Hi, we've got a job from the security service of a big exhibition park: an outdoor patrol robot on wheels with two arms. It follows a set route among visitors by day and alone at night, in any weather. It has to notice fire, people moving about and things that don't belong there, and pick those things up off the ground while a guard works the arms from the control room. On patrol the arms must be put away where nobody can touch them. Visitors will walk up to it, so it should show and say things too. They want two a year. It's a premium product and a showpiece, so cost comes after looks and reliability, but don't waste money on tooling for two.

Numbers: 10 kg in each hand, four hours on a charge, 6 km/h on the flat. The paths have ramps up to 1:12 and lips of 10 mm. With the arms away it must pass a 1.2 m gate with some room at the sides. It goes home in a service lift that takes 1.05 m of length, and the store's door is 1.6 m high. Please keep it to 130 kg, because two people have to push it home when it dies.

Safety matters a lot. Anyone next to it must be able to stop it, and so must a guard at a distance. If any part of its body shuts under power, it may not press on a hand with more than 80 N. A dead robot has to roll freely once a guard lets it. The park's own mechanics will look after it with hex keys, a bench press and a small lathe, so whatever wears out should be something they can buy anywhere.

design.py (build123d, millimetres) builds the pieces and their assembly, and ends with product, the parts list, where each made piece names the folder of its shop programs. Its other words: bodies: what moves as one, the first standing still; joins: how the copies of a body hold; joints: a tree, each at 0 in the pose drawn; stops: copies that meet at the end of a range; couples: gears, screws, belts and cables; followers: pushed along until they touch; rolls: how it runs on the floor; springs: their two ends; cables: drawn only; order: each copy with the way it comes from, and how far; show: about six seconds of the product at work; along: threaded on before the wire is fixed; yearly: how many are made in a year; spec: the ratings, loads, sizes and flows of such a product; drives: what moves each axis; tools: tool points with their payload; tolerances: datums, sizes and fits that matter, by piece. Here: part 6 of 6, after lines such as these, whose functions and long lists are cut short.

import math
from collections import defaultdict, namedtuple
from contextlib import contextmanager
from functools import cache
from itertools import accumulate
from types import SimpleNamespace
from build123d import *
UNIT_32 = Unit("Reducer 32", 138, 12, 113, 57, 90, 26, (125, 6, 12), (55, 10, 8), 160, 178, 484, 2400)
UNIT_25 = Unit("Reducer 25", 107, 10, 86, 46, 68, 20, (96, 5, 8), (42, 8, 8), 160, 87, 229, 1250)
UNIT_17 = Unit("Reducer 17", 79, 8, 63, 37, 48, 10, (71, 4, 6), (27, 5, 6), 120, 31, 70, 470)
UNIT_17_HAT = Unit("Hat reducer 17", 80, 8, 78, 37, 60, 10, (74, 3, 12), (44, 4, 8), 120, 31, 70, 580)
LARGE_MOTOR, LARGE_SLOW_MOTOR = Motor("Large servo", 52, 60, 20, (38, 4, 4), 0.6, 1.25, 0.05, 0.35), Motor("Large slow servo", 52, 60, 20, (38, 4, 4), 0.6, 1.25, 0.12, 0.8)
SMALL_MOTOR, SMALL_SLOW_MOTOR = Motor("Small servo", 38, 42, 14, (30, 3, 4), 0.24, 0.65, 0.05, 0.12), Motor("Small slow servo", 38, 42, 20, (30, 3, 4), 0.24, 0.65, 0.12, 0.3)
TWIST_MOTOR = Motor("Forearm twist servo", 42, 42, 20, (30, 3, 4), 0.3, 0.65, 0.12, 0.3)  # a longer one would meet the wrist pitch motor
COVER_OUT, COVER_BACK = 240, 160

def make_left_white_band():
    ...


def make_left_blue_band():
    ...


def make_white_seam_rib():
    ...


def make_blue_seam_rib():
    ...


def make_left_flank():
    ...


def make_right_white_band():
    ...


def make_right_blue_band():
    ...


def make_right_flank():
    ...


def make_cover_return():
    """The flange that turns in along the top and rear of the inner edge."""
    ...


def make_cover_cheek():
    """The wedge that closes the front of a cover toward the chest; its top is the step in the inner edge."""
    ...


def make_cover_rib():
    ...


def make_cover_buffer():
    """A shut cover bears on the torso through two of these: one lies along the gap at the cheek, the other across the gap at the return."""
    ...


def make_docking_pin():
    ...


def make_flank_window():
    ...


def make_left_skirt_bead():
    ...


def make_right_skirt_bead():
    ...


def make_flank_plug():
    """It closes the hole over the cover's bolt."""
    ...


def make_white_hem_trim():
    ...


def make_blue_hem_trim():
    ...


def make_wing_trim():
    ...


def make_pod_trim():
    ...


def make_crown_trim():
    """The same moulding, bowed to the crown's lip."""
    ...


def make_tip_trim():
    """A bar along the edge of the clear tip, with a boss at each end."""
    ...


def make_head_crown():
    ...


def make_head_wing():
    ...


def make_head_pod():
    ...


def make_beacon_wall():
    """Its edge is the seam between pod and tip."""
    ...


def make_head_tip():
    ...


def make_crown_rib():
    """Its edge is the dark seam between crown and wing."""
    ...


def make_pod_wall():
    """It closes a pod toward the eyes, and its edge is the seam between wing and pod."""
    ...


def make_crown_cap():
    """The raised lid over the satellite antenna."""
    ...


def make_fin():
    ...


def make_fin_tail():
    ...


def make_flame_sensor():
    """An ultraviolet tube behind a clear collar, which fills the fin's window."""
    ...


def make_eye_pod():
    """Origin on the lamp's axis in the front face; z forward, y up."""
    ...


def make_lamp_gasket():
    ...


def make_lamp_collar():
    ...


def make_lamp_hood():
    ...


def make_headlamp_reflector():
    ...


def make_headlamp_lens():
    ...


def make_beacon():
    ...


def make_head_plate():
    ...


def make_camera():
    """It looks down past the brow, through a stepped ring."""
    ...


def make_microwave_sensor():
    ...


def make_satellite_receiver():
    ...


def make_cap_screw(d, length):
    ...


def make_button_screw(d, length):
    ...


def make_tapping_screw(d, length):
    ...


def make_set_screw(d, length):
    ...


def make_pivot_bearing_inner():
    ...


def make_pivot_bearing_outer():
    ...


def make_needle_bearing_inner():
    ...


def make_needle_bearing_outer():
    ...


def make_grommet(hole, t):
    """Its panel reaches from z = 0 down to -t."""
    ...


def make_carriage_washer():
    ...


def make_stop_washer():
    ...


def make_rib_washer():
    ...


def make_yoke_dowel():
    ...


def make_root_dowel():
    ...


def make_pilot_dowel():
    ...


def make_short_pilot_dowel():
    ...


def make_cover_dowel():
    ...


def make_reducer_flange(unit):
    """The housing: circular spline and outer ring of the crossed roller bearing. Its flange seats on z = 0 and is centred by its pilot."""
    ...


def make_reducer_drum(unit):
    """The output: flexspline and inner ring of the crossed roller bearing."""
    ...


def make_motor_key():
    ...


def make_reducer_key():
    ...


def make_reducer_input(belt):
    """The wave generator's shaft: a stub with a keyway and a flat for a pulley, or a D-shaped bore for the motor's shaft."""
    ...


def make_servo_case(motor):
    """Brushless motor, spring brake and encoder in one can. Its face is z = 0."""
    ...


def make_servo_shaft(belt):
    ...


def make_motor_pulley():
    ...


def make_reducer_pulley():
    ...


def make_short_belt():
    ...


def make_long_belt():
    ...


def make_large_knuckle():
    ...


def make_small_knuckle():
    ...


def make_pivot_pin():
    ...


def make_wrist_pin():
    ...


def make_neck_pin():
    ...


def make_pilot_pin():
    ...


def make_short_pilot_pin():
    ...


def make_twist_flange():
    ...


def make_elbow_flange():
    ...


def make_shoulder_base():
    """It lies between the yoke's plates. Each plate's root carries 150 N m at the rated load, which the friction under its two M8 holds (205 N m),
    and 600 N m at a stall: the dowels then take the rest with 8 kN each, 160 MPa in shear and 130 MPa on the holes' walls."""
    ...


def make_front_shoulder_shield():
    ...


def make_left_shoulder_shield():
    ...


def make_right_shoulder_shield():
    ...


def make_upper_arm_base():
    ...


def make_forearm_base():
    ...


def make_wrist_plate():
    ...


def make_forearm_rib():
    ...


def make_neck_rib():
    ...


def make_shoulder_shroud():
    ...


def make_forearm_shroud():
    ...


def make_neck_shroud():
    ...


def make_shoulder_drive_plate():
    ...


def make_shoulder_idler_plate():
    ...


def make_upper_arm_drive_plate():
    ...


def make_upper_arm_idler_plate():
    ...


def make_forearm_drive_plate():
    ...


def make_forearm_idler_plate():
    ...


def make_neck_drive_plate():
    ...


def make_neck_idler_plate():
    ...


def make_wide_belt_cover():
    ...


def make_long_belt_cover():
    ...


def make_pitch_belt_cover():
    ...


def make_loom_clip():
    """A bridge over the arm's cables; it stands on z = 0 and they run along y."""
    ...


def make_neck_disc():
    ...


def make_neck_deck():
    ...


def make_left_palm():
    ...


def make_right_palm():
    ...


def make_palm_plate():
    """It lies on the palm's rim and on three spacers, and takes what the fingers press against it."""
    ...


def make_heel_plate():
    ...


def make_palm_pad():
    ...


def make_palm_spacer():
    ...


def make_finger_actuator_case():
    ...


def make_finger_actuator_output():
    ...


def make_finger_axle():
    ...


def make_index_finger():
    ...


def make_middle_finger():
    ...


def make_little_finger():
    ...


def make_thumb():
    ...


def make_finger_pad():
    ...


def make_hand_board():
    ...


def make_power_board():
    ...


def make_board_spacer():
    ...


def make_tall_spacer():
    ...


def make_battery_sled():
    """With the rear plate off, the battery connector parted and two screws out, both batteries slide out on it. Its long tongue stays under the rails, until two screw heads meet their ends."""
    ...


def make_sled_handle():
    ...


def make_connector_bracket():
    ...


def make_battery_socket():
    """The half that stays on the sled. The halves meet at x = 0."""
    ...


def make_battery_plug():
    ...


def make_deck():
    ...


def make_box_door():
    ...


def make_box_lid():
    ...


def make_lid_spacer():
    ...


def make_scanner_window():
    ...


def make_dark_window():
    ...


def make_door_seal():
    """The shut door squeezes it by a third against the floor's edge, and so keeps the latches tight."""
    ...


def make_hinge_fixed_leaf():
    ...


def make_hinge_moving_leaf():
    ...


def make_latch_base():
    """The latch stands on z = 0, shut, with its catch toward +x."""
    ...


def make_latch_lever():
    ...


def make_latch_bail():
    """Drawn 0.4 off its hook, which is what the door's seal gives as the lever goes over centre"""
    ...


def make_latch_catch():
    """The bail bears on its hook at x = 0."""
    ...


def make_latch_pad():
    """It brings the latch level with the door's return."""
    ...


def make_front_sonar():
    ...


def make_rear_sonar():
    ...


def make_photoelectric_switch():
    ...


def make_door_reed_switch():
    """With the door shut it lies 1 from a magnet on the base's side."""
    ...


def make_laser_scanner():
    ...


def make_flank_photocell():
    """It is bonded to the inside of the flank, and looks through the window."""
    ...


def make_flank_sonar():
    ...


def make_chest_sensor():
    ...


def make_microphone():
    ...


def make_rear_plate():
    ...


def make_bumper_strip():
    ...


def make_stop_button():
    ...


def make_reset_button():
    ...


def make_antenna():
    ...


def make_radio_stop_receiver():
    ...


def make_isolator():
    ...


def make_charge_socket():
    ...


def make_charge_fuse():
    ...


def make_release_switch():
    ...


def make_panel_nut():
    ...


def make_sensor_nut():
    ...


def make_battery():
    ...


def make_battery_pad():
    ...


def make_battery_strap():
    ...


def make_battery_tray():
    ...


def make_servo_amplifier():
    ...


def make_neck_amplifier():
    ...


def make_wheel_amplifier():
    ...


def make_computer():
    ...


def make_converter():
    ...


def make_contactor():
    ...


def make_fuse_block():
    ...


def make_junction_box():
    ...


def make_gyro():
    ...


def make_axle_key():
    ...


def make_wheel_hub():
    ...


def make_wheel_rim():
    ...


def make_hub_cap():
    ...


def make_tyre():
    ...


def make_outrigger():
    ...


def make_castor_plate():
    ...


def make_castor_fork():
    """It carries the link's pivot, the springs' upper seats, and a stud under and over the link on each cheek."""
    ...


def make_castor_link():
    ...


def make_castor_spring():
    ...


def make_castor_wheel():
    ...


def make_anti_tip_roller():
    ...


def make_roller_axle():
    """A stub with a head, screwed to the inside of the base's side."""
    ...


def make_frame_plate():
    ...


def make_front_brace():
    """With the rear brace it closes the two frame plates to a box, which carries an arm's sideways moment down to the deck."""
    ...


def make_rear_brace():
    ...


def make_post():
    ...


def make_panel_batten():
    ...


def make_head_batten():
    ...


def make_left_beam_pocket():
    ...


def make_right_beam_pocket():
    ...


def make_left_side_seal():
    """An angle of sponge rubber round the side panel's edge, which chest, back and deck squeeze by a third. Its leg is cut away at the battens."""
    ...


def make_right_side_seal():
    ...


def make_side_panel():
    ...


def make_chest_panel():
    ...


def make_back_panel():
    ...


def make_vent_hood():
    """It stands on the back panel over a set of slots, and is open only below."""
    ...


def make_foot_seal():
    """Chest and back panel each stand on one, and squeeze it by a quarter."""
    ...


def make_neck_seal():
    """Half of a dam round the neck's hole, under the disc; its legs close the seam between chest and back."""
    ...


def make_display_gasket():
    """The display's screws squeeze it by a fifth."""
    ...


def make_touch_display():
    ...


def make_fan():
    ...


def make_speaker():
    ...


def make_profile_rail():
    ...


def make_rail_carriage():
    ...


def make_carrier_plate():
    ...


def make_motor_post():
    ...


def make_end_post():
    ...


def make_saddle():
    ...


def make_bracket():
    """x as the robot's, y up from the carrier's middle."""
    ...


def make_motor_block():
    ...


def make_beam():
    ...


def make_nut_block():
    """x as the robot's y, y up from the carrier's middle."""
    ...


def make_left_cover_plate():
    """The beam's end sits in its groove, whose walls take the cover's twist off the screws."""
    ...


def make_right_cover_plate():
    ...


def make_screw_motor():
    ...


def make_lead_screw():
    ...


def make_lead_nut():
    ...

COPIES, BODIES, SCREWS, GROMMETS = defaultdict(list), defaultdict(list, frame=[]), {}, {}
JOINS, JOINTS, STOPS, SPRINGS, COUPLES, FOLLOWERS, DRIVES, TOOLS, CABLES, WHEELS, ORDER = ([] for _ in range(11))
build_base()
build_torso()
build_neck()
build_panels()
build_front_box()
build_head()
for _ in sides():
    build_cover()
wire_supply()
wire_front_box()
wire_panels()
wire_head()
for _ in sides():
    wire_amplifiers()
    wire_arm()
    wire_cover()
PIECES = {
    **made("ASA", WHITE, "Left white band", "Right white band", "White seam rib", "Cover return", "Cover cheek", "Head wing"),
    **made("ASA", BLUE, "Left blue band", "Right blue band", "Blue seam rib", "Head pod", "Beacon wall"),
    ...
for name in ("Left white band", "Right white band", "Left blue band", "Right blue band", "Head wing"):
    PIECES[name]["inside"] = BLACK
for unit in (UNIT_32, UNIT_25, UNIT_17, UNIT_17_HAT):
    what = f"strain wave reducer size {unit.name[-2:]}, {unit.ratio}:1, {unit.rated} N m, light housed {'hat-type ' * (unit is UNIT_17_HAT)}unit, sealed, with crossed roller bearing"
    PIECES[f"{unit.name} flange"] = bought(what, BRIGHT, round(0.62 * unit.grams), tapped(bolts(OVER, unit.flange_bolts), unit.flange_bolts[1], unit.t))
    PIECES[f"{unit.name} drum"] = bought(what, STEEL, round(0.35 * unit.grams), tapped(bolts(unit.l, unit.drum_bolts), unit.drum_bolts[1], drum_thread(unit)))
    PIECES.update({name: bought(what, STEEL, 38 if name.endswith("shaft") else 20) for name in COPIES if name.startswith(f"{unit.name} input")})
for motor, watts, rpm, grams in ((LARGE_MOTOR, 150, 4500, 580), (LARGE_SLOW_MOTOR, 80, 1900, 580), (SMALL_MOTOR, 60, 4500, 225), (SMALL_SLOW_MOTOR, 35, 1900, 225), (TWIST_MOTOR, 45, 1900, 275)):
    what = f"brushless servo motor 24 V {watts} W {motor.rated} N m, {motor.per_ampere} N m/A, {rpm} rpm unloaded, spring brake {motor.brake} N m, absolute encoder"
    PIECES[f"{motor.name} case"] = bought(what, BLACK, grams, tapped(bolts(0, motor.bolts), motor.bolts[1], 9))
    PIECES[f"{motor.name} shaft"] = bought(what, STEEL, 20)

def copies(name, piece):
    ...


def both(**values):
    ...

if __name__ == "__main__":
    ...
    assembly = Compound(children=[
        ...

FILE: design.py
        *copies("Axle key", make_axle_key()),  # Axle key
        *copies("Wheel hub", make_wheel_hub()),  # Wheel hub
        *copies("Tyre", make_tyre()),  # Tyre
        *copies("Wheel rim", make_wheel_rim()),  # Wheel rim
        *copies("Hub cap", make_hub_cap()),  # Hub cap
        *copies("Outrigger", make_outrigger()),  # Outrigger
        *copies("Castor plate", make_castor_plate()),  # Castor plate
        *copies("Castor fork", make_castor_fork()),  # Castor fork
        *copies("Castor link", make_castor_link()),  # Castor link
        *copies("Castor wheel", make_castor_wheel()),  # Castor wheel
        *copies("Castor spring", make_castor_spring()),  # Castor spring
        *copies("Battery sled", make_battery_sled()),  # Battery sled
        *copies("Sled handle", make_sled_handle()),  # Sled handle
        *copies("Battery tray", make_battery_tray()),  # Battery tray
        *copies("Battery", make_battery()),  # Battery
        *copies("Battery strap", make_battery_strap()),  # Battery strap
        *copies("Battery pad", make_battery_pad()),  # Battery pad
        *copies("Connector bracket", make_connector_bracket()),  # Connector bracket
        *copies("Battery socket", make_battery_socket()),  # Battery socket
        *copies("Battery plug", make_battery_plug()),  # Battery plug
        *copies("Stop washer", make_stop_washer()),  # Stop washer
        *copies("Laser scanner", make_laser_scanner()),  # Laser scanner
        *copies("Roller axle", make_roller_axle()),  # Roller axle
        *copies("Anti-tip roller", make_anti_tip_roller()),  # Anti-tip roller
        *copies("Rear plate", make_rear_plate()),  # Rear plate
        *copies("Bumper strip", make_bumper_strip()),  # Bumper strip
        *copies("Rear sonar", make_rear_sonar()),  # Rear sonar
        *copies("Isolator", make_isolator()),  # Isolator
        *copies("Panel nut", make_panel_nut()),  # Panel nut
        *copies("Charge socket", make_charge_socket()),  # Charge socket
        *copies("Charge fuse", make_charge_fuse()),  # Charge fuse
        *copies("Deck", make_deck()),  # Deck
        *copies("Grommet 38x5", make_grommet(38, 5)),  # Grommet 38x5
        *copies("Servo amplifier", make_servo_amplifier()),  # Servo amplifier
        *copies("Neck amplifier", make_neck_amplifier()),  # Neck amplifier
        *copies("Wheel amplifier", make_wheel_amplifier()),  # Wheel amplifier
        *copies("Computer", make_computer()),  # Computer
        *copies("Converter", make_converter()),  # Converter
        *copies("Contactor", make_contactor()),  # Contactor
        *copies("Gyro", make_gyro()),  # Gyro
        *copies("Fuse block", make_fuse_block()),  # Fuse block
        *copies("Board spacer", make_board_spacer()),  # Board spacer
        *copies("Tall spacer", make_tall_spacer()),  # Tall spacer
        *copies("Power board", make_power_board()),  # Power board
        *copies("Junction box", make_junction_box()),  # Junction box
        *copies("Carrier plate", make_carrier_plate()),  # Carrier plate
        *copies("Grommet 14x6", make_grommet(14, 6)),  # Grommet 14x6
        *copies("Profile rail", make_profile_rail()),  # Profile rail
        *copies("Saddle", make_saddle()),  # Saddle
        *copies("Rail carriage", make_rail_carriage()),  # Rail carriage
        *copies("Carriage washer", make_carriage_washer()),  # Carriage washer
        *copies("Bracket", make_bracket()),  # Bracket
        *copies("Lead nut", make_lead_nut()),  # Lead nut
        *copies("Motor block", make_motor_block()),  # Motor block
        *copies("Motor post", make_motor_post()),  # Motor post
        *copies("Screw motor", make_screw_motor()),  # Screw motor
        *copies("Lead screw", make_lead_screw()),  # Lead screw
        *copies("End post", make_end_post()),  # End post
        *copies("Beam", make_beam()),  # Beam
        *copies("Nut block", make_nut_block()),  # Nut block
        *copies("Left cover plate", make_left_cover_plate()),  # Left cover plate
        *copies("Cover dowel", make_cover_dowel()),  # Cover dowel
        *copies("Small knuckle", make_small_knuckle()),  # Small knuckle
        *copies("Wrist pin", make_wrist_pin()),  # Wrist pin
        *copies("Reducer 17 flange", make_reducer_flange(UNIT_17)),  # Reducer 17 flange
        *copies("Reducer 17 drum", make_reducer_drum(UNIT_17)),  # Reducer 17 drum
        *copies("Reducer 17 input shaft", make_reducer_input(belt=True)),  # Reducer 17 input shaft
        *copies("Wrist plate", make_wrist_plate()),  # Wrist plate
        *copies("Small slow servo case", make_servo_case(SMALL_SLOW_MOTOR)),  # Small slow servo case
        *copies("Small slow servo shaft", make_servo_shaft(belt=False)),  # Small slow servo shaft
        *copies("Reducer 17 input hub", make_reducer_input(belt=False)),  # Reducer 17 input hub
        *copies("Left palm", make_left_palm()),  # Left palm
        *copies("Short pilot dowel", make_short_pilot_dowel()),  # Short pilot dowel
        *copies("Finger actuator case", make_finger_actuator_case()),  # Finger actuator case
        *copies("Finger actuator output", make_finger_actuator_output()),  # Finger actuator output
        *copies("Finger axle", make_finger_axle()),  # Finger axle
        *copies("Index finger", make_index_finger()),  # Index finger
        *copies("Finger pad", make_finger_pad()),  # Finger pad
        *copies("Palm spacer", make_palm_spacer()),  # Palm spacer
        *copies("Heel plate", make_heel_plate()),  # Heel plate
        *copies("Palm plate", make_palm_plate()),  # Palm plate
        *copies("Palm pad", make_palm_pad()),  # Palm pad
        *copies("Middle finger", make_middle_finger()),  # Middle finger
        *copies("Little finger", make_little_finger()),  # Little finger
        *copies("Thumb", make_thumb()),  # Thumb
        *copies("Large knuckle", make_large_knuckle()),  # Large knuckle
        *copies("Pivot pin", make_pivot_pin()),  # Pivot pin
        *copies("Reducer 25 flange", make_reducer_flange(UNIT_25)),  # Reducer 25 flange
        *copies("Reducer 25 drum", make_reducer_drum(UNIT_25)),  # Reducer 25 drum
        *copies("Reducer 25 input shaft", make_reducer_input(belt=True)),  # Reducer 25 input shaft
        *copies("Elbow flange", make_elbow_flange()),  # Elbow flange
        *copies("Hat reducer 17 flange", make_reducer_flange(UNIT_17_HAT)),  # Hat reducer 17 flange
        *copies("Hat reducer 17 drum", make_reducer_drum(UNIT_17_HAT)),  # Hat reducer 17 drum
        *copies("Hat reducer 17 input hub", make_reducer_input(belt=False)),  # Hat reducer 17 input hub
        *copies("Forearm twist servo case", make_servo_case(TWIST_MOTOR)),  # Forearm twist servo case
        *copies("Forearm twist servo shaft", make_servo_shaft(belt=False)),  # Forearm twist servo shaft
        *copies("Pilot dowel", make_pilot_dowel()),  # Pilot dowel
        *copies("Forearm base", make_forearm_base()),  # Forearm base
        *copies("Yoke dowel", make_yoke_dowel()),  # Yoke dowel
        *copies("Forearm drive plate", make_forearm_drive_plate()),  # Forearm drive plate
        *copies("Small servo case", make_servo_case(SMALL_MOTOR)),  # Small servo case
        *copies("Small servo shaft", make_servo_shaft(belt=True)),  # Small servo shaft
        *copies("Motor key", make_motor_key()),  # Motor key
        *copies("Reducer key", make_reducer_key()),  # Reducer key
        *copies("Motor pulley", make_motor_pulley()),  # Motor pulley
        *copies("Reducer pulley", make_reducer_pulley()),  # Reducer pulley
        *copies("Long belt", make_long_belt()),  # Long belt
        *copies("Forearm rib", make_forearm_rib()),  # Forearm rib
        *copies("Forearm idler plate", make_forearm_idler_plate()),  # Forearm idler plate
        *copies("Pivot bearing inner", make_pivot_bearing_inner()),  # Pivot bearing inner
        *copies("Pivot bearing outer", make_pivot_bearing_outer()),  # Pivot bearing outer
        *copies("Forearm shroud", make_forearm_shroud()),  # Forearm shroud
        *copies("Grommet 22x8", make_grommet(22, 8)),  # Grommet 22x8
        *copies("Hand board", make_hand_board()),  # Hand board
        *copies("Long belt cover", make_long_belt_cover()),  # Long belt cover
        *copies("Twist flange", make_twist_flange()),  # Twist flange
        *copies("Pilot pin", make_pilot_pin()),  # Pilot pin
        *copies("Reducer 25 input hub", make_reducer_input(belt=False)),  # Reducer 25 input hub
        *copies("Upper arm base", make_upper_arm_base()),  # Upper arm base
        *copies("Large slow servo case", make_servo_case(LARGE_SLOW_MOTOR)),  # Large slow servo case
        *copies("Large slow servo shaft", make_servo_shaft(belt=False)),  # Large slow servo shaft
        *copies("Upper arm drive plate", make_upper_arm_drive_plate()),  # Upper arm drive plate
        *copies("Large servo case", make_servo_case(LARGE_MOTOR)),  # Large servo case
        *copies("Large servo shaft", make_servo_shaft(belt=True)),  # Large servo shaft
        *copies("Short belt", make_short_belt()),  # Short belt
        *copies("Upper arm idler plate", make_upper_arm_idler_plate()),  # Upper arm idler plate
        *copies("Needle bearing inner", make_needle_bearing_inner()),  # Needle bearing inner
        *copies("Needle bearing outer", make_needle_bearing_outer()),  # Needle bearing outer
        *copies("Loom clip", make_loom_clip()),  # Loom clip
        *copies("Wide belt cover", make_wide_belt_cover()),  # Wide belt cover
        *copies("Shoulder base", make_shoulder_base()),  # Shoulder base
        *copies("Root dowel", make_root_dowel()),  # Root dowel
        *copies("Short pilot pin", make_short_pilot_pin()),  # Short pilot pin
        *copies("Reducer 32 flange", make_reducer_flange(UNIT_32)),  # Reducer 32 flange
        *copies("Reducer 32 drum", make_reducer_drum(UNIT_32)),  # Reducer 32 drum
        *copies("Reducer 32 input shaft", make_reducer_input(belt=True)),  # Reducer 32 input shaft
        *copies("Shoulder drive plate", make_shoulder_drive_plate()),  # Shoulder drive plate
        *copies("Shoulder idler plate", make_shoulder_idler_plate()),  # Shoulder idler plate
        *copies("Shoulder shroud", make_shoulder_shroud()),  # Shoulder shroud
        *copies("Front shoulder shield", make_front_shoulder_shield()),  # Front shoulder shield
        *copies("Left shoulder shield", make_left_shoulder_shield()),  # Left shoulder shield
        *copies("Right shoulder shield", make_right_shoulder_shield()),  # Right shoulder shield
        *copies("Grommet 14x8", make_grommet(14, 8)),  # Grommet 14x8
        *copies("Frame plate", make_frame_plate()),  # Frame plate
        *copies("Post", make_post()),  # Post
        *copies("Side panel", make_side_panel()),  # Side panel
        *copies("Left side seal", make_left_side_seal()),  # Left side seal
        *copies("Right side seal", make_right_side_seal()),  # Right side seal
        *copies("Left beam pocket", make_left_beam_pocket()),  # Left beam pocket
        *copies("Right beam pocket", make_right_beam_pocket()),  # Right beam pocket
        *copies("Grommet 12x1.2", make_grommet(12, 1.2)),  # Grommet 12x1.2
        *copies("Grommet 176x1.2", make_grommet(176, 1.2)),  # Grommet 176x1.2
        *copies("Docking pin", make_docking_pin()),  # Docking pin
        *copies("Pitch belt cover", make_pitch_belt_cover()),  # Pitch belt cover
        *copies("Right cover plate", make_right_cover_plate()),  # Right cover plate
        *copies("Right palm", make_right_palm()),  # Right palm
        *copies("Front brace", make_front_brace()),  # Front brace
        *copies("Rear brace", make_rear_brace()),  # Rear brace
        *copies("Foot seal", make_foot_seal()),  # Foot seal
        *copies("Neck pin", make_neck_pin()),  # Neck pin
        *copies("Neck drive plate", make_neck_drive_plate()),  # Neck drive plate
        *copies("Neck rib", make_neck_rib()),  # Neck rib
        *copies("Neck idler plate", make_neck_idler_plate()),  # Neck idler plate
        *copies("Neck shroud", make_neck_shroud()),  # Neck shroud
        *copies("Neck disc", make_neck_disc()),  # Neck disc
        *copies("Neck deck", make_neck_deck()),  # Neck deck
        *copies("Chest panel", make_chest_panel()),  # Chest panel
        *copies("Panel batten", make_panel_batten()),  # Panel batten
        *copies("Chest sensor", make_chest_sensor()),  # Chest sensor
        *copies("Microphone", make_microphone()),  # Microphone
        *copies("Neck seal", make_neck_seal()),  # Neck seal
        *copies("Back panel", make_back_panel()),  # Back panel
        *copies("Display gasket", make_display_gasket()),  # Display gasket
        *copies("Touch display", make_touch_display()),  # Touch display
        *copies("Fan", make_fan()),  # Fan
        *copies("Speaker", make_speaker()),  # Speaker
        *copies("Radio stop receiver", make_radio_stop_receiver()),  # Radio stop receiver
        *copies("Vent hood", make_vent_hood()),  # Vent hood
        *copies("Stop button", make_stop_button()),  # Stop button
        *copies("Reset button", make_reset_button()),  # Reset button
        *copies("Release switch", make_release_switch()),  # Release switch
        *copies("Antenna", make_antenna()),  # Antenna
        *copies("Box door", make_box_door()),  # Box door
        *copies("Door seal", make_door_seal()),  # Door seal
        *copies("Front sonar", make_front_sonar()),  # Front sonar
        *copies("Photoelectric switch", make_photoelectric_switch()),  # Photoelectric switch
        *copies("Scanner window", make_scanner_window()),  # Scanner window
        *copies("Door reed switch", make_door_reed_switch()),  # Door reed switch
        *copies("Dark window", make_dark_window()),  # Dark window
        *copies("Latch catch", make_latch_catch()),  # Latch catch
        *copies("Hinge fixed leaf", make_hinge_fixed_leaf()),  # Hinge fixed leaf
        *copies("Hinge moving leaf", make_hinge_moving_leaf()),  # Hinge moving leaf
        *copies("Latch pad", make_latch_pad()),  # Latch pad
        *copies("Latch base", make_latch_base()),  # Latch base
        *copies("Latch lever", make_latch_lever()),  # Latch lever
        *copies("Latch bail", make_latch_bail()),  # Latch bail
        *copies("Lid spacer", make_lid_spacer()),  # Lid spacer
        *copies("Box lid", make_box_lid()),  # Box lid
        *copies("Head plate", make_head_plate()),  # Head plate
        *copies("Grommet 20x4", make_grommet(20, 4)),  # Grommet 20x4
        *copies("Eye pod", make_eye_pod()),  # Eye pod
        *copies("Lamp gasket", make_lamp_gasket()),  # Lamp gasket
        *copies("Lamp collar", make_lamp_collar()),  # Lamp collar
        *copies("Headlamp reflector", make_headlamp_reflector()),  # Headlamp reflector
        *copies("Headlamp lens", make_headlamp_lens()),  # Headlamp lens
        *copies("Lamp hood", make_lamp_hood()),  # Lamp hood
        *copies("Camera", make_camera()),  # Camera
        *copies("Microwave sensor", make_microwave_sensor()),  # Microwave sensor
        *copies("Satellite receiver", make_satellite_receiver()),  # Satellite receiver
        *copies("Head crown", make_head_crown()),  # Head crown
        *copies("Head batten", make_head_batten()),  # Head batten
        *copies("Crown rib", make_crown_rib()),  # Crown rib
        *copies("Head wing", make_head_wing()),  # Head wing
        *copies("Pod wall", make_pod_wall()),  # Pod wall
        *copies("Head pod", make_head_pod()),  # Head pod
        *copies("Beacon wall", make_beacon_wall()),  # Beacon wall
        *copies("Beacon", make_beacon()),  # Beacon
        *copies("Head tip", make_head_tip()),  # Head tip
        *copies("Wing trim", make_wing_trim()),  # Wing trim
        *copies("Pod trim", make_pod_trim()),  # Pod trim
        *copies("Tip trim", make_tip_trim()),  # Tip trim
        *copies("Fin", make_fin()),  # Fin
        *copies("Fin tail", make_fin_tail()),  # Fin tail
        *copies("Crown cap", make_crown_cap()),  # Crown cap
        *copies("Crown trim", make_crown_trim()),  # Crown trim
        *copies("Flame sensor", make_flame_sensor()),  # Flame sensor
        *copies("Left white band", make_left_white_band()),  # Left white band
        *copies("Cover cheek", make_cover_cheek()),  # Cover cheek
        *copies("Cover buffer", make_cover_buffer()),  # Cover buffer
        *copies("Cover return", make_cover_return()),  # Cover return
        *copies("White seam rib", make_white_seam_rib()),  # White seam rib
        *copies("Left blue band", make_left_blue_band()),  # Left blue band
        *copies("Blue seam rib", make_blue_seam_rib()),  # Blue seam rib
        *copies("Cover rib", make_cover_rib()),  # Cover rib
        *copies("Rib washer", make_rib_washer()),  # Rib washer
        *copies("Left flank", make_left_flank()),  # Left flank
        *copies("Flank sonar", make_flank_sonar()),  # Flank sonar
        *copies("Sensor nut", make_sensor_nut()),  # Sensor nut
        *copies("Flank photocell", make_flank_photocell()),  # Flank photocell
        *copies("Flank window", make_flank_window()),  # Flank window
        *copies("Left skirt bead", make_left_skirt_bead()),  # Left skirt bead
        *copies("Right skirt bead", make_right_skirt_bead()),  # Right skirt bead
        *copies("Flank plug", make_flank_plug()),  # Flank plug
        *copies("White hem trim", make_white_hem_trim()),  # White hem trim
        *copies("Blue hem trim", make_blue_hem_trim()),  # Blue hem trim
        *copies("Right white band", make_right_white_band()),  # Right white band
        *copies("Right blue band", make_right_blue_band()),  # Right blue band
        *copies("Right flank", make_right_flank()),  # Right flank
        *copies("Grommet 10x3", make_grommet(10, 3)),  # Grommet 10x3
        *copies("Button screw M3x4 with thread lock", make_button_screw(3, 4)),  # Button screw M3x4 with thread lock
        *copies("Button screw M3x5 with thread lock", make_button_screw(3, 5)),  # Button screw M3x5 with thread lock
        *copies("Button screw M3x8", make_button_screw(3, 8)),  # Button screw M3x8
        *copies("Button screw M3x12", make_button_screw(3, 12)),  # Button screw M3x12
        *copies("Button screw M3x20 with thread lock", make_button_screw(3, 20)),  # Button screw M3x20 with thread lock
        *copies("Button screw M4x6 with thread lock", make_button_screw(4, 6)),  # Button screw M4x6 with thread lock
        *copies("Button screw M4x8 with nylon patch", make_button_screw(4, 8)),  # Button screw M4x8 with nylon patch
        *copies("Button screw M4x8 with thread lock", make_button_screw(4, 8)),  # Button screw M4x8 with thread lock
        *copies("Button screw M4x12", make_button_screw(4, 12)),  # Button screw M4x12
        *copies("Button screw M4x12 with nylon patch", make_button_screw(4, 12)),  # Button screw M4x12 with nylon patch
        *copies("Button screw M4x12 with thread lock", make_button_screw(4, 12)),  # Button screw M4x12 with thread lock
        *copies("Button screw M4x16", make_button_screw(4, 16)),  # Button screw M4x16
        *copies("Button screw M4x25", make_button_screw(4, 25)),  # Button screw M4x25
        *copies("Button screw M5x8 with thread lock", make_button_screw(5, 8)),  # Button screw M5x8 with thread lock
        *copies("Button screw M5x10 with thread lock", make_button_screw(5, 10)),  # Button screw M5x10 with thread lock
        *copies("Button screw M5x12", make_button_screw(5, 12)),  # Button screw M5x12
        *copies("Button screw M5x16", make_button_screw(5, 16)),  # Button screw M5x16
        *copies("Button screw M5x40 with thread lock", make_button_screw(5, 40)),  # Button screw M5x40 with thread lock
        *copies("Button screw M6x16 with thread lock", make_button_screw(6, 16)),  # Button screw M6x16 with thread lock
        *copies("Button screw M6x20 with thread lock", make_button_screw(6, 20)),  # Button screw M6x20 with thread lock
        *copies("Cap screw M3x10", make_cap_screw(3, 10)),  # Cap screw M3x10
        *copies("Cap screw M3x12", make_cap_screw(3, 12)),  # Cap screw M3x12
        *copies("Cap screw M3x12 with thread lock", make_cap_screw(3, 12)),  # Cap screw M3x12 with thread lock
        *copies("Cap screw M3x16", make_cap_screw(3, 16)),  # Cap screw M3x16
        *copies("Cap screw M3x16 with thread lock", make_cap_screw(3, 16)),  # Cap screw M3x16 with thread lock
        *copies("Cap screw M3x25", make_cap_screw(3, 25)),  # Cap screw M3x25
        *copies("Cap screw M4x6 with thread lock", make_cap_screw(4, 6)),  # Cap screw M4x6 with thread lock
        *copies("Cap screw M4x12", make_cap_screw(4, 12)),  # Cap screw M4x12
        *copies("Cap screw M4x12 with thread lock", make_cap_screw(4, 12)),  # Cap screw M4x12 with thread lock
        *copies("Cap screw M4x16", make_cap_screw(4, 16)),  # Cap screw M4x16
        *copies("Cap screw M4x16 with thread lock", make_cap_screw(4, 16)),  # Cap screw M4x16 with thread lock
        *copies("Cap screw M4x20", make_cap_screw(4, 20)),  # Cap screw M4x20
        *copies("Cap screw M4x30", make_cap_screw(4, 30)),  # Cap screw M4x30
        *copies("Cap screw M5x14 with thread lock", make_cap_screw(5, 14)),  # Cap screw M5x14 with thread lock
        *copies("Cap screw M5x16", make_cap_screw(5, 16)),  # Cap screw M5x16
        *copies("Cap screw M5x16 with thread lock", make_cap_screw(5, 16)),  # Cap screw M5x16 with thread lock
        *copies("Cap screw M5x20", make_cap_screw(5, 20)),  # Cap screw M5x20
        *copies("Cap screw M5x20 with thread lock", make_cap_screw(5, 20)),  # Cap screw M5x20 with thread lock
        *copies("Cap screw M5x25 with thread lock", make_cap_screw(5, 25)),  # Cap screw M5x25 with thread lock
        *copies("Cap screw M6x10 with thread lock", make_cap_screw(6, 10)),  # Cap screw M6x10 with thread lock
        *copies("Cap screw M6x12 with thread lock", make_cap_screw(6, 12)),  # Cap screw M6x12 with thread lock
        *copies("Cap screw M6x14 with thread lock", make_cap_screw(6, 14)),  # Cap screw M6x14 with thread lock
        *copies("Cap screw M6x20 with thread lock", make_cap_screw(6, 20)),  # Cap screw M6x20 with thread lock
        *copies("Cap screw M6x30 with thread lock", make_cap_screw(6, 30)),  # Cap screw M6x30 with thread lock
        *copies("Cap screw M8x14 with thread lock", make_cap_screw(8, 14)),  # Cap screw M8x14 with thread lock
        *copies("Cap screw M8x20", make_cap_screw(8, 20)),  # Cap screw M8x20
        *copies("Cap screw M8x25", make_cap_screw(8, 25)),  # Cap screw M8x25
        *copies("Cap screw M8x25 with thread lock", make_cap_screw(8, 25)),  # Cap screw M8x25 with thread lock
        *copies("Cap screw M10x20 with thread lock", make_cap_screw(10, 20)),  # Cap screw M10x20 with thread lock
        *copies("Set screw M3x4 with thread lock", make_set_screw(3, 4)),  # Set screw M3x4 with thread lock
        *copies("Tapping screw 2.9x13", make_tapping_screw(2.9, 13)),  # Tapping screw 2.9x13
        *copies("Tapping screw 4.2x16", make_tapping_screw(4.2, 16)),  # Tapping screw 4.2x16
    ])

product = {
    "name": "Outdoor security patrol robot with two stowed arms",
    "yearly": 2,
    "pieces": PIECES,
    "bodies": dict(BODIES),
    "joins": JOINS,
    "joints": JOINTS,
    "stops": STOPS,
    "springs": SPRINGS,
    "couples": COUPLES,
    "followers": FOLLOWERS,
    "drives": sorted(DRIVES, key=lambda drive: [joint["name"] for joint in JOINTS].index(drive["joint"])),
    "tools": TOOLS,
    "rolls": {"along": [0, -1, 0], "wheels": WHEELS},
    # The root dowels' holes are finished through plate and base together, with the screws tight.
    "tolerances": {"together": [["Shoulder base", f"Shoulder {side} plate"] for side in ("drive", "idler")]},
    # Rails
    #   24 V battery: two 12 V 38 Ah in series. Both poles come to the battery connector at the sled's rear end, on cables that travel with the sled.
    #     From its plug, plus goes through the isolator's 80 A fuse to the fuse block's live bank, minus to its return bar (8 mm cables, 16 mm2).
    #   24 V drives, 80 A: live bank, two contactors in series, switched bank. The wheel amplifier has the 60 A way and two single cores of 10 mm2 (7 mm);
    #     the front and middle amplifiers a 30 A way and 2 x 4 mm2 (9 mm) each, the neck's amplifier a 10 A way.
    #     An arm's motors draw their peak only at low speed, where the amplifier takes a fraction of the phase current from the rail; each amplifier holds its intake to 30 A.
    #   24 V hands, 7 A: the other 10 A way of the switched bank to the power board, where each hand has a 5 A fuse ahead of its cable (5 mm, two cores of 0.5 mm2 a pole, and CAN).
    #   24 V logic, 10 A: a cable with two cores a pole from the 15 A way of the live bank to the power board; from it the converter, lamps (5 A), and fan and stop circuits (1 A).
    #   Charging, 10 A: from the rear socket through the 15 A charge fuse to the isolator's battery terminal, so that the robot charges switched off (4 mm single cores).
    #   24 V standby, 7.5 A: a core from the charge socket's plus to its fuse on the power board, and on to the release switch. It is live with the isolator off, or from the charger.
    #   12 V, 8 A: converter to computer, which feeds display, gyro, speaker and the four junction boxes.
    #   3.3 V, 0.5 A: made on each hand board for its controller and the four encoders.
    # Drives. Each motor has one hybrid cable: three phases, a pair for the brake and a pair for the encoder. Its amplifier has the brake's output and hangs on the computer's CAN bus.
    # The amplifiers limit each motor's current to its reducer's peak. Cables of 9 mm have phases of 2.5 mm2, those of 7 mm 1 mm2, those of 5 mm 0.5 mm2.
    #   Front amplifier of each side: shoulder pitch (9 mm; 6.4 A holds the rated load, 25 A peak), shoulder roll and elbow (7 mm; 6.3 and 3.5 A, 13.6 A peak), upper arm twist (7 mm; 4.3 A, 10.4 A peak).
    #   Middle amplifier of each side: forearm twist, wrist pitch and wrist yaw (5 mm; 2.2 A at most hold the load, 5.5 A peak) and both cover screws (5 mm, 2 A).
    #   Hand board: three fingers and the thumb, each limited to 0.85 A, so 3.4 A in a full grip, through two contacts a pole. Their worms hold without a brake.
    #     The two boards are the ends of a second CAN bus, which the computer joins on the power board.
    #   Rear left amplifier: both wheels (9 mm; 10 A rated, 30 A peak each). Neck amplifier: head pan and head tilt (5 mm, 1 A and 0.8 A at most).
    # Sensors and lamps
    #   Front junction box: scanner, three sonars. Each cover's.
    #   Head junction box: camera, microwave sensor, flame sensor, satellite receiver; headlamps and beacons from the power board's lamp switch.
    #   Chest sensor, microphone, gyro, display, speaker and the two rear sonars go straight to the computer, the fan to the power board.
    #   The antenna has a lead to the computer and one to the radio stop receiver.
    # Stop: any of the three buttons, the guard's radio stop, the open door (a reed switch in each channel) or a plug in the charge socket opens both channels on the power board.
    #   Each channel drops its relay, and so its own contactor: the brakes close, the computer stays on. A third contact of the charge socket tells the computer of the plug.
    #   The relays hold themselves, and pull in again only with the reset button, and only if both contactors' mirror contacts show that they have opened. The computer can drop the contactors too.
    #   The bumper's closed contacts go to the wheel amplifier's reverse-inhibit input: a hit brakes the wheels and bars reversing, and the robot can still drive off forward.
    # Release, with the drives dead. The key switch on the back springs back to its middle.
    #   Held left, it feeds standby to the amplifiers' release inputs (4 mm to each middle amplifier, and on beside CAN; 2.5 A a side): the brakes of arms, covers and neck open, and the shorted motors let the arms sink slowly.
    #   Held right, it puts the hands on standby through a relay. A hand board that wakes without the computer's word that the drives are fed opens its digits.
    #   Each wheel's brake has a hand lever behind the front door, which needs no current; its switch keeps the wheel amplifier off while it is lifted.
    "cables": CABLES,
    "order": ORDER,
    "show": [
        {"move": {"roll": 400, "head pan": 30}, "seconds": 1},
        {"move": {**both(cover_out=COVER_OUT), "head pan": 0}, "seconds": 1},
        {"move": {**both(cover_back=COVER_BACK), "head tilt": -10}, "seconds": 0.8},
        {"light": True, "seconds": 0.2},
        {"move": both(shoulder_pitch=80, shoulder_roll=15, elbow=-50, wrist_pitch=40), "seconds": 1.4},
        {"move": both(upper_arm_twist=-20, forearm_twist=-60, wrist_yaw=-20), "seconds": 0.8},
        {"move": both(index_finger=60, middle_finger=60, little_finger=60, thumb=80), "seconds": 0.6},
        {"move": {**both(elbow=0), "head tilt": 0}, "seconds": 0.8},
    ],
    # The covers leave gaps at hands, chest and neck, so the torso itself keeps the rain out: foam seals under chest and back and round both side panels, a drained pocket behind
    # each beam's slot, a shield in each shoulder's hole, and hooded vents. The units on the deck are IP65 or better, the power board stands 18 above it, and both boards are varnished.
    "spec": {"size": [928, 1024, 1445], "grams": 130000, "volts": 24, "watts": 180, "run_hours": 4, "use": "outdoor"},
}
